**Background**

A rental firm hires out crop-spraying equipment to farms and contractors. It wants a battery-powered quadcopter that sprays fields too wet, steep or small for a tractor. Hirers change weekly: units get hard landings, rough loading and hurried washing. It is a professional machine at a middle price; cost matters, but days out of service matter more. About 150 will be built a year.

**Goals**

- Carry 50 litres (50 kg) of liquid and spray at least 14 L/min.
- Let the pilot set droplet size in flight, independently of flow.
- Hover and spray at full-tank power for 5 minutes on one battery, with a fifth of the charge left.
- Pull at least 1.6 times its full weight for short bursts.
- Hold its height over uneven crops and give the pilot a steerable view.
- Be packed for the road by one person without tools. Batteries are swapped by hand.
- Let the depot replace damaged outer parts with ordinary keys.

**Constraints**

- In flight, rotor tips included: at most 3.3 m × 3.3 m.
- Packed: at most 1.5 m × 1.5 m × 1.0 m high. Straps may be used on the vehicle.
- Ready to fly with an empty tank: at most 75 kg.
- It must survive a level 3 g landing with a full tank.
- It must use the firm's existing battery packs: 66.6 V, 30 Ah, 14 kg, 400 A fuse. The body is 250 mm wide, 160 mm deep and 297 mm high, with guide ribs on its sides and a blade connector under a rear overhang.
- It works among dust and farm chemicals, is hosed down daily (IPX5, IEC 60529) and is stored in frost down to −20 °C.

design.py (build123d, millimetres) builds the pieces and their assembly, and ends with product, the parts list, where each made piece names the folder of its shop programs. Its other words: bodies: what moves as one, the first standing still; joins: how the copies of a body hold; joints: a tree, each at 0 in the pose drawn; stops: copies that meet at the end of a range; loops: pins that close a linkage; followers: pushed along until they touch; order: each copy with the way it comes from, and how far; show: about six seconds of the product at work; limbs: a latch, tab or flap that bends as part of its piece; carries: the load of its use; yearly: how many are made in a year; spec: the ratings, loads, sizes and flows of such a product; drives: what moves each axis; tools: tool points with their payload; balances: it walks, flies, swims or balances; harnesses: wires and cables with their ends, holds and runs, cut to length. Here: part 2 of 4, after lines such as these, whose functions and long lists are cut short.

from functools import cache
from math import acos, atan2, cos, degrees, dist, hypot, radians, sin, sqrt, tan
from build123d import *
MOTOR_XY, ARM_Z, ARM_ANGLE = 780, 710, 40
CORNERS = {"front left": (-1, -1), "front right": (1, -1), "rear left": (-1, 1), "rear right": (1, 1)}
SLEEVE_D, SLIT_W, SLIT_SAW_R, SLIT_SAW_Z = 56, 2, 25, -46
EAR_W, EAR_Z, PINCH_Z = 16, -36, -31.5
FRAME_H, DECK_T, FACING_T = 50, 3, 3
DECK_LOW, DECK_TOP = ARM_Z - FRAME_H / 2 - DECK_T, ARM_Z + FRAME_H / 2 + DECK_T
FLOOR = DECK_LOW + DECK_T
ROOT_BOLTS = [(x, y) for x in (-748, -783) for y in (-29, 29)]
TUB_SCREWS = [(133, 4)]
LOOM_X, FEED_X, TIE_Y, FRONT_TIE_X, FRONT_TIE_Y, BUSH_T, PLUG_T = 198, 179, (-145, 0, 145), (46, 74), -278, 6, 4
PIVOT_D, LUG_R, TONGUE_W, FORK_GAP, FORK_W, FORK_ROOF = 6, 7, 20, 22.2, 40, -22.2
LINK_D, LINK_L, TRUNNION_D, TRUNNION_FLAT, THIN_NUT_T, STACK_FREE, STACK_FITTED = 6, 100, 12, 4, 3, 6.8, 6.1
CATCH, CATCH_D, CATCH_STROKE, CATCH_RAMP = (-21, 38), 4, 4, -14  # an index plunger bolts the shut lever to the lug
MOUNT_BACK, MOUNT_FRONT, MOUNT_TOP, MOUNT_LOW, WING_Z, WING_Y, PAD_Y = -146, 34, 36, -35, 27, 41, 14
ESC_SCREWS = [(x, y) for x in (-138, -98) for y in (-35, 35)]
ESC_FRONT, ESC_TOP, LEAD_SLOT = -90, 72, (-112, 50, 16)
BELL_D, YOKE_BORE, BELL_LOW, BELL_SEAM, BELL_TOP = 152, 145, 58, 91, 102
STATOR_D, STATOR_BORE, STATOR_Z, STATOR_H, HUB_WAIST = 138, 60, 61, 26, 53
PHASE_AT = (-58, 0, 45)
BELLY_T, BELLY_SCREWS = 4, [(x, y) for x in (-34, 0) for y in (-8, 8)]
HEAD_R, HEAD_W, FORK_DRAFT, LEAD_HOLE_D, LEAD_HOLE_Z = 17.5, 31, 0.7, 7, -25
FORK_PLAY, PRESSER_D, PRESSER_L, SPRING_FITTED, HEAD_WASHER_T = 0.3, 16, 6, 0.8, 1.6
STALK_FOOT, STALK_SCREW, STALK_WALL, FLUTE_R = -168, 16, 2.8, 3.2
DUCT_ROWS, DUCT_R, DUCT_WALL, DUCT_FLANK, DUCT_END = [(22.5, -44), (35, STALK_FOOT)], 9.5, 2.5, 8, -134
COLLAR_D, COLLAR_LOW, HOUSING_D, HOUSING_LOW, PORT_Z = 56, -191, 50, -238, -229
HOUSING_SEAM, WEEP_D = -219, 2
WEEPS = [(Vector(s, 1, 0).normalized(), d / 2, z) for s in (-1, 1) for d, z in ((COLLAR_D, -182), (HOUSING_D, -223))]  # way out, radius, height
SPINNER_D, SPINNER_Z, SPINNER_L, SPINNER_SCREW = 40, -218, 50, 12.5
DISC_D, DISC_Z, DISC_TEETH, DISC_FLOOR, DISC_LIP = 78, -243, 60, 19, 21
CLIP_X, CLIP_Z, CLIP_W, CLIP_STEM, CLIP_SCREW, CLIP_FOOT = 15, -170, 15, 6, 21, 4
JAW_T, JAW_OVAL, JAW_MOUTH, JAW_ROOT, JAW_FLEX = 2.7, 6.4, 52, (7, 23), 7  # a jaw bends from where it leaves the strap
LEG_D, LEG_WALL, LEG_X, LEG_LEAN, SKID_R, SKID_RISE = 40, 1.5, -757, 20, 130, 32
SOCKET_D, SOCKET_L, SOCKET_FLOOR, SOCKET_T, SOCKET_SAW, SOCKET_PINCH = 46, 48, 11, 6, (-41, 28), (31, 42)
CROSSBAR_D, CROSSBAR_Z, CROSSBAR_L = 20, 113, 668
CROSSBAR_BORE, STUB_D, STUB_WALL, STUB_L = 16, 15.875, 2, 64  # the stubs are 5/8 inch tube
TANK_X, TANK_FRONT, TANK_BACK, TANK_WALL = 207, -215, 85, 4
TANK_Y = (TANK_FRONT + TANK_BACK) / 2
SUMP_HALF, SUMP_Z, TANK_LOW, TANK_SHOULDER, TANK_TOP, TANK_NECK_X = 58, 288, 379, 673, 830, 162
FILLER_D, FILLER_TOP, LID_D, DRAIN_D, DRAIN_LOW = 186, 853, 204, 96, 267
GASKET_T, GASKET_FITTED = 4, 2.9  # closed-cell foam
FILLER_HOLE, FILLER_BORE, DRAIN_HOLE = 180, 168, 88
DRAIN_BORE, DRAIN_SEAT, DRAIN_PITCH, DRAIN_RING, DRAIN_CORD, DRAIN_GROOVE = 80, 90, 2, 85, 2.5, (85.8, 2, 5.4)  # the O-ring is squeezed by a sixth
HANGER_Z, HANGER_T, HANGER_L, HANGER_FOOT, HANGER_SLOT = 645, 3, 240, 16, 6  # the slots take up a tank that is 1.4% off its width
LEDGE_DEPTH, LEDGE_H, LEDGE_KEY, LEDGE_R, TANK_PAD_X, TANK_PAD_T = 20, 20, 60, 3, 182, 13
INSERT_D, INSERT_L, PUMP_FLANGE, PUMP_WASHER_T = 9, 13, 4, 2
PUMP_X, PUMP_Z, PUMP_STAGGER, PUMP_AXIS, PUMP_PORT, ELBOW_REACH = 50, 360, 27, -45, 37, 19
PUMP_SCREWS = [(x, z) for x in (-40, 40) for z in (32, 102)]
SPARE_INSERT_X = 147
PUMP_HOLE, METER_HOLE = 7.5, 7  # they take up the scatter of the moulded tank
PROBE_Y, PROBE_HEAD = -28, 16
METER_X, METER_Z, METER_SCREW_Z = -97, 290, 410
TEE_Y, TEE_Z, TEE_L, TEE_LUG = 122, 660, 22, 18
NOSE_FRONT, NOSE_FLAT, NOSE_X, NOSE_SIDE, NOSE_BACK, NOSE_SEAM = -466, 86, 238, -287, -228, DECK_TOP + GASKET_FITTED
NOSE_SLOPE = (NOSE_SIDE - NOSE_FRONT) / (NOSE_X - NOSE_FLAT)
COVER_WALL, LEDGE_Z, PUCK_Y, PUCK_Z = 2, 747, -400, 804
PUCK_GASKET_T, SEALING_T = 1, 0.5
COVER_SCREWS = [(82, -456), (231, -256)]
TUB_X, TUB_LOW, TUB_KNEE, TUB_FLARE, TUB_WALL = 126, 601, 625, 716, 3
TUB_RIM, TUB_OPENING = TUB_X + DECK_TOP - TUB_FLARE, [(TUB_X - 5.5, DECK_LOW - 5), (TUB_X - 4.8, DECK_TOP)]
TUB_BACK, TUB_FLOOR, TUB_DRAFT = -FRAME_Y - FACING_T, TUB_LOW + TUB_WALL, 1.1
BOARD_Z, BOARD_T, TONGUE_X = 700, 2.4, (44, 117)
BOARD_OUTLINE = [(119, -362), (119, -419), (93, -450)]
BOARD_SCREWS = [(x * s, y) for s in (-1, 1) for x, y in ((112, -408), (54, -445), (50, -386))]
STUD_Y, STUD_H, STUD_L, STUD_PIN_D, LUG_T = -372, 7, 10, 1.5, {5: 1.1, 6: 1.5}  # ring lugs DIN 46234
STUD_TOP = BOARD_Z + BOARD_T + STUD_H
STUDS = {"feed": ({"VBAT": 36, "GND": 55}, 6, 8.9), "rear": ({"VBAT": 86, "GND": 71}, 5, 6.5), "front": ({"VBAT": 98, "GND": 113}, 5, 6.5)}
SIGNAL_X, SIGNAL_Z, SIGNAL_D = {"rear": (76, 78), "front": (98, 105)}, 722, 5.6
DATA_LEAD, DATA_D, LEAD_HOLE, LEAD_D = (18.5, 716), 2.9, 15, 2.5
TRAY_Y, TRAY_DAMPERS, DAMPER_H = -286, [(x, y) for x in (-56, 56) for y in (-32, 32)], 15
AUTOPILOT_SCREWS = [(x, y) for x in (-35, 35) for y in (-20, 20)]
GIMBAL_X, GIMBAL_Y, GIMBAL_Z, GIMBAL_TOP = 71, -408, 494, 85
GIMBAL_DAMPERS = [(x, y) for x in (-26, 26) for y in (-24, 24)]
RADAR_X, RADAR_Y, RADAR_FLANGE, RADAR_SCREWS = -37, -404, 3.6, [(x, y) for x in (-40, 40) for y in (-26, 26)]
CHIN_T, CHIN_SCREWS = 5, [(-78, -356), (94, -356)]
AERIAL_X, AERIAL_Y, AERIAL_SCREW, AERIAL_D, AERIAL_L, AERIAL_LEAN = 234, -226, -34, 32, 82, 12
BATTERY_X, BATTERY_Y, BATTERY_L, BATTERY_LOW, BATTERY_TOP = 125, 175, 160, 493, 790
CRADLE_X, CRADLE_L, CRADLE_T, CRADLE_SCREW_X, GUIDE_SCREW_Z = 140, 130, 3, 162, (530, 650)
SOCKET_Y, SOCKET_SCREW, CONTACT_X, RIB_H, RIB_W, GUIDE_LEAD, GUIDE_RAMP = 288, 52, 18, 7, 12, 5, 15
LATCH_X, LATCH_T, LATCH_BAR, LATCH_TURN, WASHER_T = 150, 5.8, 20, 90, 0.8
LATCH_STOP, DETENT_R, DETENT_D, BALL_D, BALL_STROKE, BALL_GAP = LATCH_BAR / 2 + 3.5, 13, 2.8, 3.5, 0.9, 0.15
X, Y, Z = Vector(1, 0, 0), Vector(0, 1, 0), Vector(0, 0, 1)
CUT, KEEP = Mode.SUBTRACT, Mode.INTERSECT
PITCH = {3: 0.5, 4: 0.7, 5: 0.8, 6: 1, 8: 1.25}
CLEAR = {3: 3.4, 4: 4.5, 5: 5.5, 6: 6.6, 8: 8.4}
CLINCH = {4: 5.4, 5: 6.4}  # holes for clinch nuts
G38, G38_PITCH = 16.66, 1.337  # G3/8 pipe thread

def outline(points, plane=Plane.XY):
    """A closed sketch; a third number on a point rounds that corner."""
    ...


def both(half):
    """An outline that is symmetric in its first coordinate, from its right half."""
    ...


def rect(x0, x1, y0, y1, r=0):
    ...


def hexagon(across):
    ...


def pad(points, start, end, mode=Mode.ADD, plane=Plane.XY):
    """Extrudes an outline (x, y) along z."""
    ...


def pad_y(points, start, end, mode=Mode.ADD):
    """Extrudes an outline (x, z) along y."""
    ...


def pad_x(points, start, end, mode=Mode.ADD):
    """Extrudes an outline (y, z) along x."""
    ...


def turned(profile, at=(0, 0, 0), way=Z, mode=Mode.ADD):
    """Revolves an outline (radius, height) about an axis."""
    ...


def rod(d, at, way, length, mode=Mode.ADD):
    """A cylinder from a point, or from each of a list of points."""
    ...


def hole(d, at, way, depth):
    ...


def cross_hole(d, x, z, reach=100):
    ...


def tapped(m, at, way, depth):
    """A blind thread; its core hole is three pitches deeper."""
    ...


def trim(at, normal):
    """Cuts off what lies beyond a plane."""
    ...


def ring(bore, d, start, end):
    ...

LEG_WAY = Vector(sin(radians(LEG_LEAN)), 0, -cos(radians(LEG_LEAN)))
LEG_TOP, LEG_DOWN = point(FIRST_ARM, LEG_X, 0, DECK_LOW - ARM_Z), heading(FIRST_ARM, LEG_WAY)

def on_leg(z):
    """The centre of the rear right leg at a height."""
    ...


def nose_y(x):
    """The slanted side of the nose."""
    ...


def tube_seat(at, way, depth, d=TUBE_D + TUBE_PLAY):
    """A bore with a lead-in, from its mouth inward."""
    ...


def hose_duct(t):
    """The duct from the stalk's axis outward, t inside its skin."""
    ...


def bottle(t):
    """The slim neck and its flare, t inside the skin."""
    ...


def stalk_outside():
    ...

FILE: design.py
@cache
def stalk_core():
    with BuildPart() as core:  # the duct's open foot also drains the stalk
        bottle(STALK_WALL)
        for x, y in CORNERS.values():
            bulge = [outline(rect(x * near, x * 40, y * near, y * 40, 6), Plane.XY.offset(z)) for near, z in ((STALK_SCREW - 5.7, STALK_FOOT), (STALK_SCREW - 7.2, -70))]
            loft(bulge, ruled=True, mode=CUT)
            turned([(0, 0), (1.75, 0), (1.65, 4.5), (0, 4.5)], (x * STALK_SCREW, y * STALK_SCREW, STALK_FOOT))
        hose_duct(DUCT_WALL)
    return core.part


@cache
def make_stalk():
    outside, core = stalk_outside(), stalk_core()
    with BuildPart() as stalk:
        add(outside)
        add(core, mode=CUT)
        hole(PIVOT_D + 0.1, (0, 0, 0), Y, HEAD_W)
        hole(PRESSER_D, (0, 0, 0), -Y, HEAD_W)
        hole(LEAD_HOLE_D, (0, 0, LEAD_HOLE_Z), Y, HEAD_W)
    return stalk.part


def housing_blank():
    r, pocket = HOUSING_D / 2, SPINNER_D / 2 + 0.05
    with BuildPart() as housing:  # the motor is bedded in thermal paste, and the rotor's wash cools the housing
        turned([(pocket + 0.5, STALK_FOOT), (COLLAR_D / 2, STALK_FOOT), (COLLAR_D / 2, COLLAR_LOW), (r, COLLAR_LOW), (r, HOUSING_LOW + 2), (r - 2, HOUSING_LOW),
                (8.5, HOUSING_LOW), (8, HOUSING_LOW + 0.5), (8, HOUSING_LOW + 9), (4, HOUSING_LOW + 9), (4, SPINNER_Z), (pocket, SPINNER_Z), (pocket, STALK_FOOT - 0.5)])
        turned(rect(r - 0.4, r, HOUSING_SEAM - 1, HOUSING_SEAM), mode=CUT)
    return housing.part


@cache
def make_atomizer_housing():
    with BuildPart() as housing:
        add(housing_blank())
        for s in (-1, 1):
            hole(CLEAR[3], (s * SPINNER_SCREW, 0, SPINNER_Z), -Z, 30)
            hole(6, (s * SPINNER_SCREW, 0, SPINNER_Z - 5), -Z, 30)
        for x, y in rect(-STALK_SCREW, STALK_SCREW, -STALK_SCREW, STALK_SCREW):
            tapped(3, (x, y, STALK_FOOT), -Z, 8)
        hole(8, (0, HOUSING_D / 2, PORT_Z), -Y, 7)  # M8 port and the passage down to the disc's well
        hole(6.8, (0, HOUSING_D / 2, PORT_Z), -Y, 12)
        hole(5, (0, 15, HOUSING_LOW), Z, PORT_Z - HOUSING_LOW)
        for out, r, z in WEEPS:  # they drain the pocket and the room over the seal
            hole(WEEP_D, (0, 0, z), out, r)
    return housing.part


@cache
def make_atomizer_disc():
    """The floor throws the liquid under the dome, which leads all of it out between the teeth."""
    r = DISC_D / 2
    with BuildPart() as disc:
        with BuildSketch(Plane.XY.offset(-7)):
            with PolarLocations(r - 4.5, DISC_TEETH):
                Rectangle(6, 1.5)
        extrude(amount=8)
        with BuildSketch(Plane.XY.offset(-3.5)):  # spokes
            with PolarLocations(DISC_FLOOR + 4, 6):
                Rectangle(12, 2)
        extrude(amount=6)
        turned([(0, -7), (r - 3, -7), (r - 1, -3), (27, 1.5), (DISC_LIP + 0.5, 2.5), (DISC_FLOOR - 1, -1.5), (0, -1.5)], mode=KEEP)
        turned([(DISC_LIP, 1.5), (DISC_LIP + 0.1, 3.5), (27, 2.8, 12), (r - 0.1, -1.5), (r, -3.8), (27, 0.4, 10)])
        turned([(0, 2), (5.8, 2), (6, -1), (DISC_FLOOR, -1), (DISC_FLOOR - 0.1, -3.5), (6, -3.5), (5.9, -6), (0, -6)])
        with BuildPart(mode=CUT):  # the flat of the motor shaft drives it
            rod(6.1, (0, 0, -6), Z, 8)
            trim((2.55, 0, 0), X)
    return disc.part


@cache
def make_stowage_clip():
    """The bore is oval, since the leg crosses it aslant. The folded arm leans on the leg; the jaws spread 4.1 mm each, a strain of 0.9%, and let go at about 10 N."""
    top, r, foot = MOUNT_LOW - BELLY_T, LEG_D / 2 + 0.2, CLIP_SCREW + 6
    throat = CLIP_Z - JAW_OVAL / 2
    with BuildPart() as clip:
        with BuildSketch(Plane.YZ) as profile:
            with Locations((0, CLIP_Z + 0.6)):  # the jaws thin toward their tips
                SlotCenterToCenter(JAW_OVAL, 2 * (r + JAW_T), rotation=90)
            add(outline(both([(CLIP_STEM / 2, CLIP_Z), (CLIP_STEM / 2, top - CLIP_FOOT, 5.2), (foot, top - CLIP_FOOT, 2), (foot, top)])))
            fillet(profile.vertices().filter_by(lambda v: abs(abs(v.X) - CLIP_STEM / 2) < 0.01).group_by(Axis.Y)[0], 10)
            with Locations((0, CLIP_Z)):
                SlotCenterToCenter(JAW_OVAL, 2 * r, rotation=90, mode=CUT)
            Polygon((0, throat), *[(s * LEG_D * tan(radians(JAW_MOUTH)), throat - LEG_D) for s in (-1, 1)], align=None, mode=CUT)
        extrude(amount=CLIP_W / 2, both=True)
        hole(CLEAR[4], [(0, s * CLIP_SCREW, top) for s in (-1, 1)], -Z, CLIP_FOOT)
    return clip.part


# ---- Landing gear

SOCKET_PLANE = Plane((0, 0, 0), Y, LEG_WAY)
SOCKET_EAR = -SOCKET_D / 2 - 5


@cache
def make_leg_socket():
    spot = SOCKET_PLANE.from_local_coords
    with BuildPart() as socket:
        rod(SOCKET_D, LEG_WAY * -12, LEG_WAY, SOCKET_L + 12)
        with BuildPart() as flange:
            pad(rect(-50, 50, -50, 50), -SOCKET_T, 0)
            rod(SOCKET_D, LEG_WAY * -12, LEG_WAY, 40)
            fillet(flange.edges().filter_by(GeomType.ELLIPSE).group_by(Axis.Z)[0], 2.7)
            pad(rect(-33, 16, -34, 34, 5), -12, 0, KEEP)
        pad(rect(-EAR_W / 2, EAR_W / 2, SOCKET_EAR - 5.5, 0), -12, SOCKET_L, plane=SOCKET_PLANE)
        trim((0, 0, 0), Z)
        trim((-33, 0, 0), -X)
        tube_seat(LEG_WAY * SOCKET_L, -LEG_WAY, SOCKET_L - SOCKET_FLOOR, LEG_D + 0.1)
        for x, y in ROOT_BOLTS:
            hole(CLEAR[5], (x - LEG_X, y, 0), -Z, SOCKET_T)
        for t in SOCKET_PINCH:
            hole(4, spot((0, SOCKET_EAR, t)), -Y, EAR_W)
            hole(CLEAR[4], spot((0, SOCKET_EAR, t)), Y, EAR_W)
        hole(2 * SLIT_SAW_R, spot((-SLIT_W / 2, *SOCKET_SAW)), Y, SLIT_W)
        pad(rect(-SLIT_W / 2, SLIT_W / 2, SOCKET_SAW[0], 0), SOCKET_SAW[1], SOCKET_L, CUT, SOCKET_PLANE)
    return socket.part


def hoop_corners():
    """Each leg bends round to its foot, and the runner rises between the feet to the crossbar."""
    up, rise = Vector(-LEG_DOWN.X, 0, -LEG_DOWN.Z).normalized(), radians(SKID_RISE)
    bend, climb = radians(LEG_DOWN.get_angle(-Y)), up * sin(rise) - Y * cos(rise)
    foot = on_leg(LEG_D / 2) + LEG_DOWN * SKID_R * (tan((bend + rise) / 2) - tan(bend / 2))
    rear = [LEG_TOP + LEG_DOWN * SOCKET_FLOOR, foot, foot + climb * ((CROSSBAR_Z - foot.Z) / climb.Z)]
    return rear + [Vector(p.X, -p.Y, p.Z) for p in reversed(rear)]


@cache
def make_skid_hoop():
    with BuildPart() as hoop:
        with BuildLine() as path:
            FilletPolyline(*hoop_corners(), radius=SKID_R)
        with BuildSketch(Plane(hoop_corners()[0], z_dir=LEG_DOWN)):
            Circle(LEG_D / 2)
            Circle(LEG_D / 2 - LEG_WALL, mode=CUT)
        sweep(path=path.wire())
    return hoop.part


@cache
def make_crossbar_stub():
    """Coped to the runner, whose centre line is the z axis."""
    with BuildPart() as stub:
        turned(rect(STUB_D / 2 - STUB_WALL, STUB_D / 2, -STUB_L, 0), way=X)
        hole(LEG_D, (0, 0, -STUB_D), Z, 2 * STUB_D)
    return stub.part


@cache
def make_crossbar():
    return ring(CROSSBAR_BORE, CROSSBAR_D, -CROSSBAR_L / 2, CROSSBAR_L / 2)


# ---- Tank

# place and outward direction of each threaded insert
TANK_INSERTS = ([((s * PUMP_X + x, TANK_FRONT, PUMP_Z + z), -Y) for s in (-1, 1) for x, z in PUMP_SCREWS]
                + [((s * SPARE_INSERT_X, TANK_FRONT, PUMP_Z + z), -Y) for s in (-1, 1) for _, z in PUMP_SCREWS[:2]]
                + [((METER_X + x, TANK_BACK, METER_SCREW_Z), Y) for x in (-18, 18)])


def tank_body(t):
    """The closed moulding, t inside its skin."""
    def level(x, y, r, z):
        return outline(rect(t - x, x - t, TANK_Y + t - y, TANK_Y + y - t, r - t), Plane.XY.offset(z))

    def edges_at(z):
        return body.edges().filter_by(lambda e: abs(e.bounding_box().min.Z - z) + abs(e.bounding_box().max.Z - z) < 0.01)

    long = TANK_BACK - TANK_Y
    knee, floor = TANK_LOW + 0.6 * t, SUMP_Z + t
    with BuildPart() as body:
        loft([level(SUMP_HALF + 0.7 * t, SUMP_HALF + 0.7 * t, 22, floor), level(TANK_X, long, 22, knee)], ruled=True)
        extrude(level(TANK_X, long, 22, knee), TANK_SHOULDER - t - knee)
        fillet(edges_at(knee) + edges_at(TANK_SHOULDER - t), 12 - t)
        extrude(level(TANK_NECK_X, long - 22, 36, TANK_SHOULDER - t), TANK_TOP - TANK_SHOULDER)
        fillet(edges_at(TANK_TOP - t), 10 - t)
        fillet(edges_at(TANK_SHOULDER - t).filter_by(lambda e: abs(e.center().X) < TANK_NECK_X + 1 and abs(e.center().Y - TANK_Y) < long - 20), 3 + t)
        with BuildPart(mode=Mode.PRIVATE) as grooves:  # their roofs are the ledges that it hangs by; a key stays between them
            for sx, sy in CORNERS.values():
                pad(rect(sx * (TANK_X - LEDGE_DEPTH - t), sx * 2 * TANK_X, TANK_Y + sy * (LEDGE_KEY / 2 - t), TANK_Y + sy * 2 * long), HANGER_Z - LEDGE_H - t, HANGER_Z + t)
            fillet(grooves.edges(), LEDGE_R + t)
        add(grooves.part, mode=CUT)
        fillet(body.edges(Select.NEW), 6 - t)
        flutes = [(x, TANK_FRONT - 6, 527, 655) for x in (-134, 134)] + [(x, TANK_BACK + 6, 440, 650) for x in (-134, 0, 134)] + [(s * (TANK_X + 6), TANK_Y + y, 410, 600) for s in (-1, 1) for y in (-50, 50)]
        with BuildPart(mode=CUT):
            for x, y, low, high in flutes:
                turned([(0, low - 6 - t), (8 + t, low - 6 - t, 7 + t), (8 + t, high + t, 7 + t), (0, high + t)], (x, y, 0))
        with BuildPart(mode=Mode.PRIVATE) as boss:  # the wall closes round a pin of the mould, as a blind boss for each insert
            r = INSERT_D / 2 + t
            foot = [(r + t, 0), (r + t, t - 0.2), (r, t, t - 1)] if t else [(r, 0)]
            turned([(0, 0), *foot, (r, INSERT_L + t, t + 1), (0, INSERT_L + t)])
        with Locations([Plane(at, z_dir=-out) for at, out in TANK_INSERTS]):
            add(boss.part, mode=CUT)
    return body.part


@cache
def make_tank():
    with BuildPart() as tank:
        add(tank_body(0))
        add(tank_body(TANK_WALL), mode=CUT)
        hole(FILLER_HOLE, (0, TANK_Y, TANK_TOP), -Z, TANK_WALL)
        hole(DRAIN_HOLE, (0, TANK_Y, SUMP_Z), Z, TANK_WALL)
    return tank.part


@cache
def make_drain_neck():
    r, seat, spigot, high = DRAIN_D / 2, DRAIN_SEAT / 2 - 0.1, DRAIN_HOLE / 2 - 0.1, SUMP_Z - DRAIN_LOW
    root, start, end = DRAIN_GROOVE
    with BuildPart() as neck:  # M96 x 2, spin-welded into the tank
        turned([(DRAIN_BORE / 2, 0), (seat - 0.5, 0), (seat, 0.5), (seat, 9.5), (r - 1.5, 9.5), (r, 11), (r, high), (spigot, high), (spigot, high + TANK_WALL - 1), (spigot - 1, high + TANK_WALL), (DRAIN_BORE / 2, high + TANK_WALL)])
        turned(rect(root / 2, r, start, end), mode=CUT)
    return neck.part


def sump_cap_blank():
    r, seat = DRAIN_D / 2, DRAIN_SEAT / 2
    with BuildPart() as cap:  # M96 x 2; its plain bore slides over the neck's O-ring, and its floor stops on the neck's end
        turned([(G38 / 2, -7), (55, -7), (57, -5), (57, 18), (56, 19), (r + 1, 19), (r, 18), (r, 11.5), (r + 0.5, 11.5), (r + 0.5, 8.5), (seat + 1, 8.5), (seat, 6.5), (seat, 0), (G38 / 2, 0)])
    return cap.part


@cache
def make_sump_cap():
    with BuildPart() as cap:
        add(sump_cap_blank())
        with PolarLocations(61, 12):
            Cylinder(6, 60, mode=CUT)
        hole(8, (0, PROBE_Y, 0), -Z, 7)
    return cap.part


@cache
def make_lid_gasket():
    return ring(FILLER_D - 11, FILLER_D + 0.6, -GASKET_T, 0)


@cache
def make_pump_spacer():
    return ring(CLEAR[5], 12, 0, PUMP_STAGGER)


@cache
def make_meter_plate():
    high = METER_SCREW_Z - METER_Z
    with BuildPart() as plate:
        pad(rect(-27, 27, -15, high + 10, 8), 0, 3)
        hole(22, (0, 0, 0), Z, 3)
        for x in (-18, 18):
            hole(METER_HOLE, (x, high, 0), Z, 3)
            hole(CLEAR[4], (x, 8, 0), Z, 3)
    return plate.part


# ---- Nose

def is_crest(edge, solid):
    at = edge.position_at(0.5)
    normals = [face.normal_at(at) for face in solid.faces() if any(edge.is_same(e) for e in face.edges())]
    return len(normals) == 2 and normals[0].get_angle(normals[1]) > 2 and not solid.is_inside(at + (normals[0] - normals[1]).normalized() * 0.5)


def cover_body(t):
    """The formed cover as a solid, t inside its skin; it runs on below the seam."""
    def facet(at, normal):
        trim(Vector(at) - Vector(normal).normalized() * t, normal)

    slant = Vector(NOSE_SLOPE, -1, 0).normalized()
    with BuildPart() as body:
        pad(rect(-300, 300, -600, -150), NOSE_SEAM - 20, 831 - t)
        facet((0, NOSE_FRONT, NOSE_SEAM), (0, -1, 0.07))
        facet((0, NOSE_BACK, NOSE_SEAM), (0, 1, 0.07))
        facet((0, NOSE_FRONT + 4, 799), (0, -0.2, 1))
        for s in (-1, 1):
            facet((s * NOSE_X, NOSE_SIDE, NOSE_SEAM), (s, 0, 0.09))
            facet((s * NOSE_X, NOSE_SIDE, NOSE_SEAM), (s * slant.X, slant.Y, 0.07))
        pad_y(both([(58 + 0.4 * t, PUCK_Z - t), (70 + 0.4 * t, 816 - t), (140 + 0.4 * t, 816 - t), (164 + 0.4 * t, 840 - t)]), -600, -150, CUT)
        for x, y in both(COVER_SCREWS):  # a flute with a ledge for each screw
            out = (Vector(x, y - NOSE_SIDE, 0) if y < NOSE_SIDE else Vector(x, 0, 0)).normalized() * 7
            turned([(0, LEDGE_Z - t), (11 + t, LEDGE_Z - t), (17 + t, 840), (0, 840)], (x + out.X, y + out.Y, 0), mode=CUT)
        fillet(body.edges().filter_by(lambda e: e.center().Z > NOSE_SEAM - 15 and is_crest(e, body.part)), 4 - t)
        with BuildSketch(Plane((111, -386, 815.2), X, (0, -0.2, 1))):  # the arrow that points ahead
            Polygon((-15, 6), (0, -9), (15, 6), align=None)
            offset(amount=1 + 0.4 * t)
        extrude(amount=-1.4 - t, taper=25, mode=CUT)
    return body.part


PUCK_SCREW, PUCK_LEAD_D = 22, 14
PUCK_HOLES, PUCK_SEAT = [(-PUCK_SCREW, CLEAR[3]), (0, PUCK_LEAD_D), (PUCK_SCREW, CLEAR[3])], PUCK_Z + 0.9 * PUCK_GASKET_T


@cache
def make_nose_cover():
    with BuildPart() as cover:
        add(cover_body(0))
        add(cover_body(COVER_WALL), mode=CUT)
        trim((0, 0, NOSE_SEAM), -Z)
        for x, y in both(COVER_SCREWS):
            hole(CLEAR[3], (x, y, LEDGE_Z), -Z, COVER_WALL)
        for x, d in PUCK_HOLES:
            hole(d, (x, PUCK_Y, PUCK_Z), -Z, COVER_WALL)
    return cover.part


@cache
def make_puck_gasket():
    with BuildPart() as gasket:
        rod(74, (0, 0, 0), Z, PUCK_GASKET_T)
        for x, d in PUCK_HOLES:
            hole(d, (x, 0, 0), Z, PUCK_GASKET_T)
    return gasket.part


def tub_body(t):
    def plan(inset, z, x, back):
        mitre = inset * hypot(1, NOSE_SLOPE)
        return outline(both([(NOSE_FLAT - (mitre - inset) / NOSE_SLOPE, NOSE_FRONT + inset), (x, nose_y(x) + mitre), (x, TUB_BACK - back)]), Plane.XY.offset(z))

    low, knee = t + TUB_DRAFT, TUB_KNEE + 0.4 * t
    with BuildPart() as body:
        loft([plan(low, knee, 180, 1.15 * t), plan(t, DECK_TOP, 180, 0.8 * t)], ruled=True)
        pad_y(both([(TUB_X - low, knee), (TUB_X - t, TUB_FLARE + 0.4 * t), (TUB_RIM - 1.4 * t, DECK_TOP)]), -600, 0, KEEP)
        loft([plan(22 + 0.4 * t, TUB_LOW + t, TUB_X - 22 - 0.4 * t, 1.15 * t + 0.3), plan(low, knee, TUB_X - low, 1.15 * t)], ruled=True)
        crests = body.edges().filter_by(lambda e: e.center().Z < DECK_TOP - 1 and is_crest(e, body.part))
        chin = crests.filter_by(lambda e: e.center().Z < TUB_FLARE - 1 and e.center().Y < TUB_BACK - 10 and e.bounding_box().max.X * e.bounding_box().min.X < 120 ** 2)
        fillet(crests if t else chin, 4.5 - t)
    return body.part


RADIO_X, RADIO_Y, RADIO_SCREW, RADIO_LUG = -36, -394, 33, 2.6
RADIO_SCREWS = [(RADIO_X + x, RADIO_Y) for x in (-RADIO_SCREW, RADIO_SCREW)]
FRONT_RADAR_Y, FRONT_RADAR_Z, BRACKET_T, BRACKET_FOOT = -436, 650, 2, 16
BRACKET_SCREWS = [(x, FRONT_RADAR_Y + 10) for x in (-25, 25)]
RADAR_LEAD, TANK_LEAD, COAX_X, COAX_Z = (22, RADAR_Y), (-362, 650), 12, 616


def tub_outside():
    with BuildPart() as skin:
        add(tub_body(0))
        with BuildPart() as ears:
            pad_y(both([(TUB_X - 3, ARM_Z - 12), (138.5, ARM_Z + 1), (139, DECK_TOP - 2)]), TUB_BACK - 5, TUB_BACK)
            trim((0, TUB_BACK - TUB_WALL, ARM_Z + 10), (0, -1, -0.009))
        rims = skin.edges().filter_by(lambda e: abs(e.center().Y - TUB_BACK + TUB_WALL) < 0.5)
        fillet(rims.filter_by(lambda e: not is_crest(e, skin.part)), TUB_WALL / 2)
    return skin.part


def tub_room():
    with BuildPart() as room:
        add(tub_body(TUB_WALL))
        pad_y(both(TUB_OPENING), TUB_BACK - 6, TUB_BACK)  # for the bulkhead
    return room.part


@cache
def make_radar_bracket():
    t, high = BRACKET_T, FRONT_RADAR_Z - TUB_FLOOR
    with BuildPart() as bracket:
        pad_x([(0, 0, 2 * t), (BRACKET_FOOT, 0), (BRACKET_FOOT, t), (t, t, t), (t, high + 31), (0, high + 31)], -45, 45)
        cross_hole(40, 0, high)
        hole(CLEAR[3], [(x, 0, high + z) for x, z in RADAR_SCREWS], Y, t)
        hole(CLEAR[4], [(x, y - FRONT_RADAR_Y, 0) for x, y in BRACKET_SCREWS], Z, t)
    return bracket.part

@cache
def make_nose_tub():
    with BuildPart() as tub:
        add(tub_outside())
        add(tub_room(), mode=CUT)
        hole(CLEAR[4], [(x, TUB_BACK, ARM_Z + z) for x, z in both(TUB_SCREWS)], -Y, 4)
        hole(CLEAR[4], [(x, y, TUB_LOW) for x, y in CHIN_SCREWS + RADIO_SCREWS + BRACKET_SCREWS], Z, TUB_WALL)
        hole(9, [(GIMBAL_X + x, GIMBAL_Y + y, TUB_LOW) for x, y in GIMBAL_DAMPERS if x < 0 or y > 0], Z, TUB_WALL)
        hole(3, (-96, -352, TUB_LOW), Z, TUB_WALL)  # it lets condensation out
        hole(LEAD_HOLE, [(x, y, TUB_LOW) for x, y in (RADAR_LEAD, (GIMBAL_X, GIMBAL_Y))], Z, TUB_WALL)
        hole(18, (TUB_X, *TANK_LEAD), -X, TUB_WALL + 2)
        hole(LEAD_HOLE, [(RADIO_X + x, TUB_BACK, COAX_Z) for x in (-COAX_X, COAX_X)], -Y, TUB_WALL + 2)
    return tub.part


@cache
def make_cover_gasket():
    """One piece under the whole rim; it also lies over the joints between tub and deck."""
    with BuildPart() as gasket:
        with BuildSketch():
            rim = add(outline(both([(NOSE_FLAT, NOSE_FRONT, 4), (NOSE_X, NOSE_SIDE, 4), (NOSE_X, NOSE_BACK, 4)])))
            with BuildSketch(mode=CUT):
                add(rim)
                offset(amount=-5, kind=Kind.INTERSECTION)
                for s in (-1, 1):
                    add(outline(rect(s * (TUB_RIM - 6), s * NOSE_X, NOSE_FRONT, TUB_BACK + 6)), mode=CUT)
        extrude(amount=GASKET_T, dir=Z)
        hole(7, [(x, y, 0) for x, y in both(COVER_SCREWS[1:])], Z, GASKET_T)
    return gasket.part


@cache
def make_bulkhead():
    """A rubber wall that shuts the back of the tub, and grips each cable in a hole of its own."""
    with BuildPart() as wall:
        pad(both([(x + 0.3, z - 0.3) for x, z in TUB_OPENING]), 0, PLUG_T)
        for s in (-1, 1):
            pad(rect(s * TONGUE_X[0], s * TONGUE_X[1], DECK_LOW, FLOOR), 0, PLUG_T, CUT)
            for studs, _, d in STUDS.values():
                hole(d - 0.2, [(s * x, STUD_TOP + 1, 0) for x in studs.values()], Z, PLUG_T)
            hole(SIGNAL_D - 0.2, [(s * x, SIGNAL_Z, 0) for _, x in SIGNAL_X.values()], Z, PLUG_T)
        hole(DATA_D - 0.05, (*DATA_LEAD, 0), Z, PLUG_T)
    return wall.part


@cache
def make_lead_bush():
    return ring(LEAD_D - 0.1, LEAD_HOLE + 0.4, 0, TUB_WALL)


@cache
def make_chin_plate():
    with BuildPart() as plate:
        pad(rect(-88, 106, NOSE_FRONT + 23, TUB_BACK - 7, 8), 0, CHIN_T)
        hole(4, [(x, y, 0) for x, y in CHIN_SCREWS + RADIO_SCREWS + BRACKET_SCREWS], Z, CHIN_T)
        hole(CLEAR[4], [(GIMBAL_X + x, GIMBAL_Y + y, 0) for x, y in GIMBAL_DAMPERS], Z, CHIN_T)
        for x, y in RADAR_SCREWS:
            hole(3, (RADAR_X + x, RADAR_Y + y, 0), Z, CHIN_T)
        for x, y in (RADAR_LEAD, (GIMBAL_X, GIMBAL_Y)):
            hole(LEAD_HOLE, (x, y, 0), Z, CHIN_T)
    return plate.part


@cache
def make_gimbal_plate():
    with BuildPart() as plate:
        pad(rect(-35, 35, -33, 33, 8), 0, 2)
        hole(15, (0, 0, 0), Z, 2)
        for x, y in GIMBAL_DAMPERS:
            hole(CLEAR[4], (x, y, 0), Z, 2)
        for x in (-13, 13):
            hole(CLEAR[3], (x, 0, 0), Z, 2)
    return plate.part


@cache
def make_avionics_tray():
    with BuildPart() as tray:
        pad(rect(-65, 65, -41, 41, 8), 0, 2)
        for m, screws in ((4, TRAY_DAMPERS), (3, AUTOPILOT_SCREWS)):
            for x, y in screws:
                hole(CLEAR[m], (x, y, 0), Z, 2)
    return tray.part


def pin_field(columns, rows, pitch=2.54):
    """From the middle outward."""
    return sorted(((pitch * (i - (columns - 1) / 2), pitch * (k - (rows - 1) / 2)) for i in range(columns) for k in range(rows)), key=lambda p: hypot(*p))


# x, net and press-fit pins of each terminal: an M5 one bears 160 A, an M6 one 250 A; a bus bar carries the plus studs of both feeds
TERMINALS = {"bus bar": (0, "VBAT", pin_field(17, 3, 5.08)),
             **{f"{use} {side} {net}": (s * x, net, pin_field(m - 1, m - 1))
                for use, (studs, m, _) in STUDS.items() for side, s in (("left", -1), ("right", 1)) for net, x in studs.items() if (use, net) != ("feed", "VBAT")}}
TERMINAL_PIECES = {name: "Bus bar" if name == "bus bar" else f"Power terminal M{STUDS[name.split()[0]][1]}" for name in TERMINALS}
BUS_STUDS = [s * STUDS["feed"][0]["VBAT"] for s in (-1, 1)]


@cache
def make_distribution_board():
    with BuildPart() as board:
        pad(both(BOARD_OUTLINE), 0, BOARD_T)
        hole(3.2, [(x, y, 0) for x, y in BOARD_SCREWS], Z, BOARD_T)
        hole(STUD_PIN_D, [(x + u, STUD_Y + v, 0) for x, _, pins in TERMINALS.values() for u, v in pins], Z, BOARD_T)
    return board.part


def terminal(m, pins, studs):
    long, wide = (reach + 1 for reach in max(pins))
    with BuildPart() as block:
        pad(rect(-long, long, -wide, wide), 0, STUD_H)
        rod(STUD_PIN_D + 0.02, [(u, v, 0) for u, v in pins], -Z, BOARD_T + 0.6)
        for x in studs:
            turned([(0, 0), (m / 2, 0), (m / 2, STUD_L - 0.6), (m / 2 - 0.6, STUD_L), (0, STUD_L)], (x, 0, STUD_H))
    return block.part


@cache
def make_power_terminal(m):
    return terminal(m, pin_field(m - 1, m - 1), [0])


@cache
def make_bus_bar():
    return terminal(6, TERMINALS["bus bar"][2], BUS_STUDS)


# ---- Battery bay

@cache
def make_battery_cradle():
    t, x, r = CRADLE_T, CRADLE_X, 4
    under = [(x + t, BATTERY_LOW - t, r + t), (x + t, DECK_LOW - t, r), (x + 32, DECK_LOW - t), (x + 32, DECK_LOW), (x, DECK_LOW, r + t), (x, BATTERY_LOW, r)]
    with BuildPart() as cradle:
        pad_y(both(under), -CRADLE_L / 2, CRADLE_L / 2)
        for s in (-1, 1):
            pad(rect(s * 12, s * 108, -40, 40, 12), BATTERY_LOW - t, BATTERY_LOW, CUT)
            for y in (-45, 45):
                hole(CLEAR[5], (s * CRADLE_SCREW_X, y, DECK_LOW), -Z, t)
            pad_x(rect(s * 26, s * 50, *GUIDE_SCREW_Z, 10), -200, 200, CUT)
            for z in GUIDE_SCREW_Z:
                hole(CLEAR[4], (-200, s * 14, z), X, 400)
    return cradle.part


@cache
def make_battery_guide():
    """Its face, and the floor and sides of its groove, all lead the pack in."""
    face, floor, half, top = BATTERY_X + 1, BATTERY_X + RIB_H + 0.4, RIB_W / 2 + 0.3, DECK_TOP - 0.5
    knee, low = top - GUIDE_RAMP, GUIDE_SCREW_Z[0] - 15
    with BuildPart() as guide:
        pad_y([(face, low), (face, knee), (face + GUIDE_LEAD, top), (CRADLE_X, top), (CRADLE_X, low)], -21, 21)
        with BuildPart(mode=CUT):
            pad_x(both([(half, low), (half, knee), (half + GUIDE_LEAD, top)]), BATTERY_X, CRADLE_X)
            pad_y([(floor, low), (floor, knee), (floor + GUIDE_LEAD, top), (BATTERY_X, top), (BATTERY_X, low)], -21, 21, KEEP)
        hole(4, [(BATTERY_X, y, z) for y in (-14, 14) for z in GUIDE_SCREW_Z], X, 20)
    return guide.part


@cache
def make_battery_latch():
    """Its nose stands 1.8 above the battery's rib and 5 over it; a quarter turn, from detent to detent, frees the rib."""
    half = LATCH_BAR / 2
    with BuildPart() as latch:
        pad([(-23, -half, 8), (19, -half, 3), (19, half, 3), (-23, half, 8)], 0, LATCH_T)
        pad(rect(7, 19, -half, half, 3), 0, 18)
        hole(5.1, (0, 0, 0), Z, LATCH_T)
        hole(6, (DETENT_R, 0, 0), Z, 18)
    return latch.part


# ---- Standard parts

HEADS = {"ISO4762": {3: (5.5, 3, 2.5), 4: (7, 4, 3), 5: (8.5, 5, 4), 6: (10, 6, 5), 8: (13, 8, 6)}, "ISO7380": {3: (5.7, 1.65, 2), 4: (7.6, 2.2, 2.5), 5: (9.5, 2.75, 3), 6: (10.5, 3.3, 4)}}


@cache
def make_screw(standard, m, length):
    d, high, key = HEADS[standard][m]
    head = [(d / 2, 0.9 * high), (0.45 * d, high)] if standard == "ISO4762" else [(d / 2, 0.15 * high), (0.45 * d, 0.4 * high), (0.22 * d, high)]
    with BuildPart() as screw:
        turned([(0, -length), (0.38 * m, -length), (m / 2, 0.12 * m - length), (m / 2, 0), (d / 2, 0), *head, (0, high)])
        pad(hexagon(key), 0.45 * high, high, CUT)
    return screw.part


@cache
def make_lock_nut(m, across, high):
    with BuildPart() as nut:
        pad(hexagon(across), 0, 0.75 * high)
        rod(across - 0.6, (0, 0, 0), Z, high)
        hole(m, (0, 0, 0), Z, high)
    return nut.part


@cache
def make_thin_nut():
    with BuildPart() as nut:
        pad(hexagon(10), 0, THIN_NUT_T)
        hole(LINK_D, (0, 0, 0), Z, THIN_NUT_T)
    return nut.part


@cache
def make_eye_bolt():
    with BuildPart() as bolt:
        turned([(0, -3.5), (5.8, -3.5), (7, -1.2), (7, 1.2), (5.8, 3.5), (0, 3.5)], way=Y)
        rod(LINK_D, (0, 0, 0), Z, LINK_L)
        cross_hole(PIVOT_D, 0, 0)
    return bolt.part


@cache
def make_spring_stack():
    """Four nested pairs of disc springs, in series."""
    step, t = STACK_FITTED / 4, 1.4
    with BuildPart() as stack:
        for k in range(4):
            inner, outer = (k * step + lift for lift in ((step - t, 0) if k % 2 else (0, step - t)))
            turned([(3.1, inner), (3.5, inner), (5.85, outer), (6.25, outer), (6.25, outer + t), (5.85, outer + t), (3.5, inner + t), (3.1, inner + t)])
    return stack.part


@cache
def make_catch_body():
    with BuildPart() as body:
        rod(8, (0, 0, 0), -Z, 5.5)
        pad(hexagon(10), 0, 4)
        rod(8, (0, 0, 0), Z, 12)
        hole(CATCH_D + 0.05, (0, 0, -6), Z, 20)
        hole(6, (0, 0, 1), Z, CATCH_STROKE + 2)
    return body.part


@cache
def make_catch_pin():
    r = CATCH_D / 2
    with BuildPart() as pin:
        turned([(0, -8.8), (r - 0.6, -8.8), (r, -8.2), (r, 1), (2.9, 1), (2.9, 3), (r, 3), (r, 12.1), (4.2, 12.1), (4.2, 4.5), (5.5, 4.5), (5.5, 11), (8, 14), (8, 18, 2), (0, 18)])
    return pin.part


@cache
def make_e_clip(groove, d):
    with BuildPart() as clip:
        turned(rect(groove / 2, d / 2, 0, 0.7))
        pad([(0, 0), (d, -0.6 * d), (d, 0.6 * d)], 0, 1, CUT)
    return clip.part


@cache
def make_circlip():
    with BuildPart() as clip:
        turned(rect(18.4, 22.25, 0, 1.75))
        pad(rect(0, 30, -3, 3), 0, 2, CUT)
    return clip.part


@cache
def make_disc_spring():
    with BuildPart() as spring:
        turned([(3.1, 0.3), (7.5, 0), (7.5, 0.7), (3.1, 1)])
    return spring.part


@cache
def make_flanged_bush():
    with BuildPart() as bush:
        turned([(3.02, -9), (4, -9), (4, 0), (6, 0), (6, 1), (3.02, 1)])
    return bush.part


@cache
def make_shoulder_screw(d, shoulder, m, length):
    r, neck, head = m / 2, m / 2 - 0.7 * PITCH[m], d / 2 + 2
    with BuildPart() as screw:
        turned([(0, -length), (r - 0.4, -length), (r, 0.4 - length), (r, -0.8), (neck, -0.8), (neck, 0), (d / 2 - 0.02, 0), (d / 2 - 0.02, shoulder), (head, shoulder), (head, shoulder + 2.6), (head - 0.4, shoulder + 3), (0, shoulder + 3)])
        pad(hexagon(d / 2), shoulder + 0.5, shoulder + 3, CUT)
    return screw.part


@cache
def make_plunger_body():
    r = BALL_D / 2
    with BuildPart() as body:
        turned([(0, -14), (2.5, -14), (3, -13.5), (3, -0.5), (2.5, 0), (r - 0.02, 0), (r - 0.02, -0.15), (r + 0.05, -0.15), (r + 0.05, -3.6), (0, -3.6)])
        pad(rect(-3, 3, -0.5, 0.5), -14, -13, CUT)
    return body.part


@cache
def make_plunger_ball():
    with BuildPart() as ball:
        with Locations((0, 0, BALL_STROKE - 0.1 - BALL_D / 2)):
            Sphere(BALL_D / 2)
    return ball.part


@cache
def make_clinch_nut(m, d):
    with BuildPart() as nut:
        turned([(m / 2, -0.9), (CLINCH[m] / 2, -0.9), (CLINCH[m] / 2, 0), (d / 2, 0), (d / 2, 2), (m / 2, 2)])
    return nut.part


@cache
def make_o_ring(bore, cord):
    with BuildPart() as seal:
        Torus((bore + cord) / 2, cord / 2)
    return seal.part


@cache
def make_deck_post():
    with BuildPart() as post:
        pad(hexagon(7), 0, FRAME_H)
        hole(4, (0, 0, 0), Z, 10)
        hole(4, (0, 0, FRAME_H), -Z, 10)
    return post.part


@cache
def make_standoff(length):
    with BuildPart() as standoff:
        pad(hexagon(5.5), 0, length)
        rod(3, (0, 0, 0), -Z, 6)
        hole(3, (0, 0, length), -Z, 5)
    return standoff.part


@cache
def make_tank_insert():
    with BuildPart() as insert:  # at the root of its knurl, which melts 0.4 into the boss
        turned([(0, 0), (INSERT_D / 2, 0), (INSERT_D / 2, 1 - INSERT_L, 1), (0, 1 - INSERT_L)])
        hole(5, (0, 0, 0), -Z, 10.5)
    return insert.part


@cache
def make_shaft_seal():
    with BuildPart() as seal:
        turned([(8, 0), (8, 7), (3.6, 7), (2.9, 2), (3.6, 1), (4.6, 1), (4.6, 5.5), (7, 5.5), (7, 0)])
    return seal.part


@cache
def make_grommet():
    with BuildPart() as grommet:
        turned([(3, -4), (12, -4, 1.5), (12, -1.5), (9, -1.5), (9, 1.5), (12, 1.5), (12, 4, 1.5), (3, 4)])
    return grommet.part


@cache
def make_damper():
    with BuildPart() as damper:
        turned([(0, 0), (7, 0), (7, 2), (5, 3), (7.5, 5.5), (7.5, 9.5), (5, 12), (7, 13), (7, DAMPER_H), (0, DAMPER_H)])
        hole(4, (0, 0, 0), Z, 6.5)
        hole(4, (0, 0, DAMPER_H), -Z, 6.5)
    return damper.part


# ---- Bought units

@cache
def make_stator():
    x, _, z = PHASE_AT
    with BuildPart() as stator:
        turned(rect(STATOR_BORE / 2, STATOR_D / 2, STATOR_Z, STATOR_Z + STATOR_H))
        with Locations((0, 0, STATOR_Z)), PolarLocations(STATOR_D / 2, 36):
            Box(6, 2.5, 3 * STATOR_H, mode=CUT)
        turned([(55.5 + r, STATOR_Z + z) for r, z in both([(6.5, -4), (9.5, -2), (9.5, STATOR_H + 2), (6.5, STATOR_H + 5)])])  # windings
        pad(rect(x, x + 8, -14, 14, 2), z - 5, STATOR_Z)
    return stator.part


@cache
def make_magnets():
    with BuildPart() as magnets:
        turned(rect(STATOR_D / 2 + 0.5, YOKE_BORE / 2 - 0.03, STATOR_Z - 1, STATOR_Z + STATOR_H - 0.5))
        with Locations((0, 0, STATOR_Z)), PolarLocations(STATOR_D / 2, 42):
            Box(4, 1.5, 3 * STATOR_H, mode=CUT)
    return magnets.part


@cache
def make_speed_controller():
    with BuildPart() as case:
        pad_x(both([(WING_Y, MOUNT_TOP), (WING_Y, 42), (WING_Y - 1.5, 43), (WING_Y - 1.5, 58), (WING_Y - 5, ESC_TOP, 4)]), MOUNT_BACK, ESC_FRONT)
        trim((MOUNT_BACK, 0, ESC_TOP - 5), (-1, 0, 1))
        with Locations((ESC_FRONT, 0, ESC_TOP)), GridLocations(1, 7, 1, 9):
            Box(92, 4, 20, mode=CUT)
        for s in (-1, 1):  # the panel of each side
            pad_y(rect(MOUNT_BACK + 3, ESC_FRONT - 3, 46, 56, 1.5), s * (WING_Y - 2.2), s * WING_Y, CUT)
        hole(4, [(x, y, MOUNT_TOP) for x, y in ESC_SCREWS], Z, 9)
    return case.part


@cache
def make_atomizer_motor():
    with BuildPart() as motor:
        rod(SPINNER_D, (0, 0, SPINNER_Z), Z, SPINNER_L)
        turned([(0, 0), (3.05, 0), (3.05, 7), (9.5, 7), (9.5, 35), (3.05, 35), (3.05, 42), (0, 42)], (0, 0, SPINNER_Z), mode=CUT)
        hole(3, [(s * SPINNER_SCREW, 0, SPINNER_Z) for s in (-1, 1)], Z, 6)
    return motor.part


@cache
def make_atomizer_rotor():
    low = DISC_Z - 5.8
    with BuildPart() as rotor:
        rod(6, (0, 0, low), Z, SPINNER_Z + 41 - low)
        rod(18, (0, 0, SPINNER_Z + 7.1), Z, 27.8)
        pad(rect(2.5, 4, -4, 4), low, DISC_Z + 2, CUT)
        hole(3, (0, 0, low), Z, 9)
    return rotor.part


VALVE_OUT, VALVE_H = 10, 34


@cache
def make_drip_valve():
    with BuildPart() as valve:
        rod(8, (0, 0, 0), -Y, 6.5)
        rod(13, (0, 0, 0), Y, VALVE_OUT)
        turned([(0, -7), (7, -7, 5), (7, 9), *[(r, z + k) for z in (10, 15, 20) for r, k in ((6, 0), (6.8, 2), (6.8, 4))], (6.5, 25), (6.5, VALVE_H), (0, VALVE_H)], (0, VALVE_OUT, 0))
        hole(5, (0, -7, 0), Y, 9)
        hole(2.5, (0, 0, 0), Y, VALVE_OUT)  # the orifice drops 2 bar at 4 L/min, so that a pump's two atomizers get the same
        hole(6, (0, VALVE_OUT, -3), Z, 50)
    return valve.part


@cache
def make_pump():
    axis = (0, PUMP_AXIS, 0)
    with BuildPart() as pump:
        pad_y(rect(-48, 48, 23, 111, 8), -PUMP_FLANGE, 0)
        pad(rect(-20, 20, PUMP_AXIS, -2), 30, 100)
        turned([(0, 46), (32, 46), (31, 51), (24, 60, 4), (24, 108, 2), (0, 108)], axis)
        pad(rect(-34, 34, PUMP_AXIS - 33, PUMP_AXIS + 33, 22), 14, 47)
        for low, high in ((14, 18), (28, 32), (36, 38)):  # the seams of the valve plates
            pad(rect(-35, 35, PUMP_AXIS - 34, PUMP_AXIS + 34, 22), low, high)
        for x, y, top in ((-30, -18, 46), (30, -18, 46), (0, -33, 58), (-28, 8, 92), (28, 8, 92)):
            turned([(0, 15), (4.5, 15), (4.5, top - 1), (2.8, top - 1), (2.8, top + 3), (0, top + 3)], (x, PUMP_AXIS + y, 0))
        for s in (-1, 1):
            turned([(0, 1), (13, 1, 9), (13, 16), (0, 16)], (s * 16, PUMP_AXIS - 16, 0))
        rod(22, (-PUMP_PORT, PUMP_AXIS, 0), X, 2 * PUMP_PORT)
        pad(rect(-26, 26, PUMP_AXIS - 8, PUMP_AXIS + 8), 0, 15)
        for s in (-1, 1):
            hole(G38, (s * PUMP_PORT, PUMP_AXIS, 0), -s * X, 10)
        hole(9, (-PUMP_PORT, PUMP_AXIS, 0), X, 2 * PUMP_PORT)
        turned([(0, 48), (4.05, 48), (4.05, 66), (13.5, 66), (13.5, 96), (4.05, 96), (4.05, 104), (1, 104), (1, 108), (0, 108)], axis, mode=CUT)
        hole(PUMP_HOLE, [(x, 0, z) for x, z in PUMP_SCREWS], -Y, PUMP_FLANGE)
        hole(5, [(x, 0, z) for x in (-38, 38) for z in (52, 82)], -Y, PUMP_FLANGE)
    return pump.part


@cache
def make_pump_rotor():
    with BuildPart() as rotor:
        turned([(0, 49), (4, 49), (4, 66.1), (13, 66.1), (13, 95.9), (4, 95.9), (4, 103), (0, 103)], (0, PUMP_AXIS, 0))
    return rotor.part


@cache
def make_brass_elbow():
    with BuildPart() as elbow:
        turned([(0, -9), (G38 / 2, -9), (G38 / 2, 0), (11, 0), (11, 4), (9.5, 5), (9.5, ELBOW_REACH), (0, ELBOW_REACH)], way=X)
        turned([(0, -ELBOW_REACH), (10.3, -ELBOW_REACH), (10.3, 10.3, 9), (0, 10.3)], (ELBOW_REACH, 0, 0))
        hole(9, (-9, 0, 0), X, ELBOW_REACH + 9)
        hole(10, (ELBOW_REACH, 0, 5), -Z, 30)
        hole(G38, (ELBOW_REACH, 0, -ELBOW_REACH), Z, 10)
    return elbow.part


FITTING_L, HOSE_BORE, MAIN_BORE, STRAINER_SEAT = 38, 7.8, 10.4, FILLER_TOP - 1.5


@cache
def make_hose_fitting():
    with BuildPart() as fitting:
        turned([(4.5, 8), (G38 / 2, 8), (G38 / 2, -1), (9, -1), (9, 4 - FITTING_L), (7, 4 - FITTING_L), (7, 2 - FITTING_L), (10, 2 - FITTING_L), (10, -FITTING_L), (HOSE_BORE / 2, -FITTING_L), (4.5, -16)])
        pad(hexagon(21), -16, 0)
        hole(9, (0, 0, 0), -Z, 16)
    return fitting.part


@cache
def make_filler_lid():
    r, ceiling = LID_D / 2, FILLER_TOP + GASKET_FITTED
    with BuildPart() as lid:
        turned([(FILLER_D / 2, TANK_TOP + 2), (r, TANK_TOP + 2), (r, ceiling), (r - 3, ceiling + 1), (r - 4, 870, 5), (r - 16, 870), (r - 18, ceiling + 3), (16, ceiling + 3), (15, 868), (1.5, 868), (1.5, ceiling), (FILLER_D / 2, ceiling)])
        with Locations((0, 0, TANK_TOP)), PolarLocations(r, 24):
            Box(4, 12, 56, mode=CUT)
        with Locations((0, 0, 870)), PolarLocations(r - 3, 8, 22.5):
            Box(12, 24, 22, mode=CUT)
    return lid.part


@cache
def make_filler_ring():
    r, spigot, bore = FILLER_D / 2, FILLER_HOLE / 2 - 0.1, FILLER_BORE / 2
    with BuildPart() as neck:
        turned([(bore, TANK_TOP - TANK_WALL), (spigot, TANK_TOP - TANK_WALL), (spigot, TANK_TOP), (r + 7, TANK_TOP), (r + 7, TANK_TOP + 1.5), (r, TANK_TOP + 1.5), (r, FILLER_TOP),
                (bore + 3, FILLER_TOP), (bore + 3, STRAINER_SEAT), (bore, STRAINER_SEAT)])
    return neck.part


@cache
def make_strainer():
    r = FILLER_BORE / 2 - 0.3
    with BuildPart() as basket:
        turned([(0, -90), (70, -90), (r, -10), (r, 0), (r + 3, 0), (r + 3, 1), (r - 1.5, 1), (r - 1.5, -10), (69, -89), (0, -89)])
    return basket.part


OUTLET_DROP, OUTLET_L = 33, 26


def cock_plug(play=0):
    turned([(0, 9 + play), (9 + play, 9 + play), (9 + play, -9 - play), (4 + play, -9 - play), (4 + play, -14), (0, -14)], (0, 0, -OUTLET_DROP), mode=CUT if play else Mode.ADD)


@cache
def make_sump_outlet():
    with BuildPart() as outlet:
        turned([(0, -OUTLET_DROP - 13), (12, -OUTLET_DROP - 13, 4), (12, -8), (G38 / 2, -8), (G38 / 2, 7), (7, 7), (7, 70), (0, 70)])
        pad(hexagon(27), -9, 0)
        rod(21, (0, 0, -OUTLET_DROP), X, OUTLET_L)
        rod(14, (0, 0, -OUTLET_DROP), Y, OUTLET_L)  # drain spout
        cock_plug(0.05)
        hole(11, (0, 0, -OUTLET_DROP), Z, OUTLET_DROP + 68)
        for port in (X, Y):
            hole(MAIN_BORE, (0, 0, -OUTLET_DROP), port, OUTLET_L)
        hole(8, [(-10, 0, z) for z in (13, 27, 41, 55)], X, 20)  # mesh windows
    return outlet.part


@cache
def make_cock_plug():
    with BuildPart() as plug:
        cock_plug()
        pad(rect(-6, 6, -6, 34, 5), -OUTLET_DROP - 18, -OUTLET_DROP - 13.1)
        hole(11, (0, 0, -OUTLET_DROP - 6), Z, 20)
        hole(MAIN_BORE, (0, 0, -OUTLET_DROP), X, OUTLET_L)
    return plug.part


@cache
def make_level_switch():
    with BuildPart() as switch:  # its tip falls dry when a litre is left
        turned([(0, -PROBE_HEAD), (5, -PROBE_HEAD), (5, 0), (4, 0), (4, 9), (3, 9), (3, 65, 2), (0, 65)])
        pad(hexagon(14), -8, 0)
    return switch.part


METER_L, METER_IN, PIPE_L = 60, 22, 120


@cache
def make_flow_meter():
    with BuildPart() as meter:
        turned([(0, METER_IN), (10, METER_IN), (10, 0), (14, 0), (14, -METER_L), (0, -METER_L)], way=Y)
        pad_y(rect(-23, 23, -12, 16, 5), -44, 0)
        hole(MAIN_BORE, (0, METER_IN, 0), -Y, 100)
        hole(G38, (0, -METER_L, 0), Y, 11)
        hole(4, [(x, 0, 8) for x in (-18, 18)], -Y, 9)
    return meter.part


@cache
def make_brass_pipe():
    with BuildPart() as pipe:
        turned([(5, -9), (G38 / 2, -9), (G38 / 2, 0), (9.5, 0), (9.5, PIPE_L), (G38 / 2, PIPE_L), (G38 / 2, PIPE_L + 9), (5, PIPE_L + 9)])
        pad(hexagon(22), PIPE_L - 10, PIPE_L)
        hole(10, (0, 0, 0), Z, PIPE_L)
    return pipe.part


BRANCH_WAY, BRANCH_L = Vector(0, -0.6, -0.8), 34
BRANCHES = [Vector(x, -20, 0) for x in (-17, 5)]


@cache
def make_branch_fitting():
    with BuildPart() as fitting:
        rod(22, (0, 0, 0), -Y, 20)
        rod(23, (-28, -20, 0), X, 44)
        rod(19, BRANCHES, BRANCH_WAY, BRANCH_L)
        hole(G38, (0, 0, 0), -Y, 10)
        hole(10, (0, 0, 0), -Y, 20)
        hole(12, (-24, -20, 0), X, 36)
        hole(HOSE_BORE, BRANCHES, BRANCH_WAY, BRANCH_L)
    return fitting.part


@cache
def make_hose_tee():
    high = DECK_LOW - TEE_Z
    with BuildPart() as tee:
        rod(17.5, (0, -TEE_L, 0), Y, 2 * TEE_L)
        rod(18, (0, 0, high), -Z, high + TEE_L)
        pad(rect(-TEE_LUG - 6, 0, -6, 6, 2), high - 4, high)
        hole(HOSE_BORE - 0.5, (0, -TEE_L, 0), Y, 2 * TEE_L)
        hole(HOSE_BORE, (0, 0, 4), -Z, 40)
        hole(CLEAR[4], (-TEE_LUG, 0, high), -Z, 4)
    return tee.part


@cache
def make_battery():
    half, plug = BATTERY_L / 2, SOCKET_Y - BATTERY_Y
    with BuildPart() as pack:
        pad(rect(-BATTERY_X, BATTERY_X, -half, half, 14), BATTERY_LOW, BATTERY_TOP)
        pad(rect(-BATTERY_X - RIB_H, BATTERY_X + RIB_H, -RIB_W / 2, RIB_W / 2), BATTERY_LOW + 10, DECK_TOP - 1)
        pad(rect(-50, 50, 0, plug + 22, 8), DECK_TOP + 10, BATTERY_TOP)
        pad(rect(-37, 37, plug - 10, plug + 10), DECK_TOP, DECK_TOP + 18, CUT)
        for x in (-CONTACT_X, CONTACT_X):
            pad(rect(x - 10.5, x + 10.5, plug - 1.5, plug + 1.5), DECK_TOP, DECK_TOP + 38, CUT)
        pad_y(both([(80, BATTERY_TOP), (72, BATTERY_TOP + 34, 10)]), -10, 10)
        pad_y(both([(64, BATTERY_TOP), (60, BATTERY_TOP + 23, 6)]), -10, 10, CUT)
        with Locations((0, half, 620)), GridLocations(18, 1, 11, 1):
            Box(8, 6, 180, mode=CUT)
    return pack.part


@cache
def make_battery_socket():
    with BuildPart() as socket:
        pad(rect(-60, 60, -19, 19, 5), 0, 4)
        pad(rect(-40, 40, -14, 14, 4), -42, 0)
        pad(rect(-36, 36, -9, 9, 2), 4, 16)
        hole(5, [(x, 0, 0) for x in (-SOCKET_SCREW, SOCKET_SCREW)], Z, 4)
    return socket.part


@cache
def make_battery_contact():
    with BuildPart() as blade:
        pad_x(both([(1.5, 16), (1.5, 34), (0.5, 36)]), -10, 10)
    return blade.part


@cache
def make_radio():
    with BuildPart() as radio:
        pad(rect(-27, 27, -25, 25, 3), 0, 20)
        pad(rect(-RADIO_SCREW - 6, RADIO_SCREW + 6, -7, 7, 4), 0, RADIO_LUG)
        hole(CLEAR[4], [(x, 0, 0) for x in (-RADIO_SCREW, RADIO_SCREW)], Z, RADIO_LUG)
    return radio.part


@cache
def make_autopilot():
    with BuildPart() as case:
        pad(rect(-46, 46, -27, 27, 4), 0, 17)
        pad(rect(-19, 19, -19, 19, 3), 17, 34)
        hole(3, [(x, y, 0) for x, y in AUTOPILOT_SCREWS], Z, 7)
    return case.part


@cache
def make_radar():
    with BuildPart() as radar:
        pad(rect(-44, 44, -31, 31, 4), 0, RADAR_FLANGE)
        pad(rect(-41, 41, -30.5, 30.5, 3), 0, 11)
        pad(rect(-35, 35, -29, 29, 3), 0, 19)
        chamfer(radar.edges().group_by(Axis.Z)[-1], 1)
        pad(rect(-0.6, 0.6, -30, 30), 17.5, 19, CUT)  # between the sending and the receiving aerial
        for s in (-1, 1):
            pad_x(rect(s * 29.8, s * 31, 6.8, 7.6), -41, 41, CUT)
        hole(CLEAR[3], [(x, y, 0) for x, y in RADAR_SCREWS], Z, RADAR_FLANGE)
        hole(9, [(x, y, RADAR_FLANGE) for x, y in RADAR_SCREWS], Z, 11)
    return radar.part


@cache
def make_satellite_puck():
    with BuildPart() as puck:
        turned([(0, 0), (38, 0, 1), (38, 13, 4), (15, 17, 40), (0, 17)])
        hole(3, [(x, 0, 0) for x in (-PUCK_SCREW, PUCK_SCREW)], Z, 7)
    return puck.part


@cache
def make_rtk_aerial():
    with BuildPart() as aerial:
        turned([(0, 0), (12, 0), (12, 10), (7, 14), (7, 56), (11, 60), (11, 113, 3), (0, 113)])
        hole(5, (0, 0, 0), Z, 9)
    return aerial.part


@cache
def make_radio_aerial():
    r, root, down = AERIAL_D / 2, Vector(0, 0, -3), Vector(sin(radians(AERIAL_LEAN)), 0, -cos(radians(AERIAL_LEAN)))
    with BuildPart() as aerial:
        pad(rect(AERIAL_SCREW - 8, 11, -11, 11, 6), -7.5, 0)
        turned([(0, 0), (9, 0), (r - 3, 26, 30), (r + 0.5, AERIAL_L, r - 1), (0, AERIAL_L)], root, down)
        turned([(0, -r - 1), (r - 3, -r - 1, 2), (r - 3, r + 1, 2), (0, r + 1)], root + down * (AERIAL_L - r - 1), Y)  # a round cap on each face
        hole(4, (AERIAL_SCREW, 0, 0), -Z, 7)
    return aerial.part


@cache
def make_gimbal_base():
    with BuildPart() as base:
        turned([(0, 56), (7, 56), (7, 60), (4, 60), (4, 68), (18, 68), (18, 76), (17.2, 76.5), (18, 77), (18, GIMBAL_TOP), (0, GIMBAL_TOP)])
        hole(3, [(x, 0, GIMBAL_TOP) for x in (-13, 13)], -Z, 7)
    return base.part


def spigot(at, way, play=0):
    """The captive shaft of a gimbal motor or, with play, its seat."""
    turned([(0, -1), (4 + play, -1), (4 + play, 8 - play), (7 + play, 8 - play), (7 + play, 12 + play), (0, 12 + play)], at, way, CUT if play else Mode.ADD)


@cache
def make_gimbal_arm():
    with BuildPart() as arm:
        turned([(0, 51), (17, 51), (19, 54), (19, 67.8), (0, 67.8)])
        pad_x([(10, 53), (36, 53, 8), (50, 36, 8), (50, 0), (60, 0), (60, 40, 10), (42, 63, 10), (10, 63)], -15, 15)
        rod(34, (0, 43.2, 0), Y, 18)
        spigot((0, 0, 68), -Z, 0.05)
        spigot((0, 43, 0), Y, 0.05)
    return arm.part
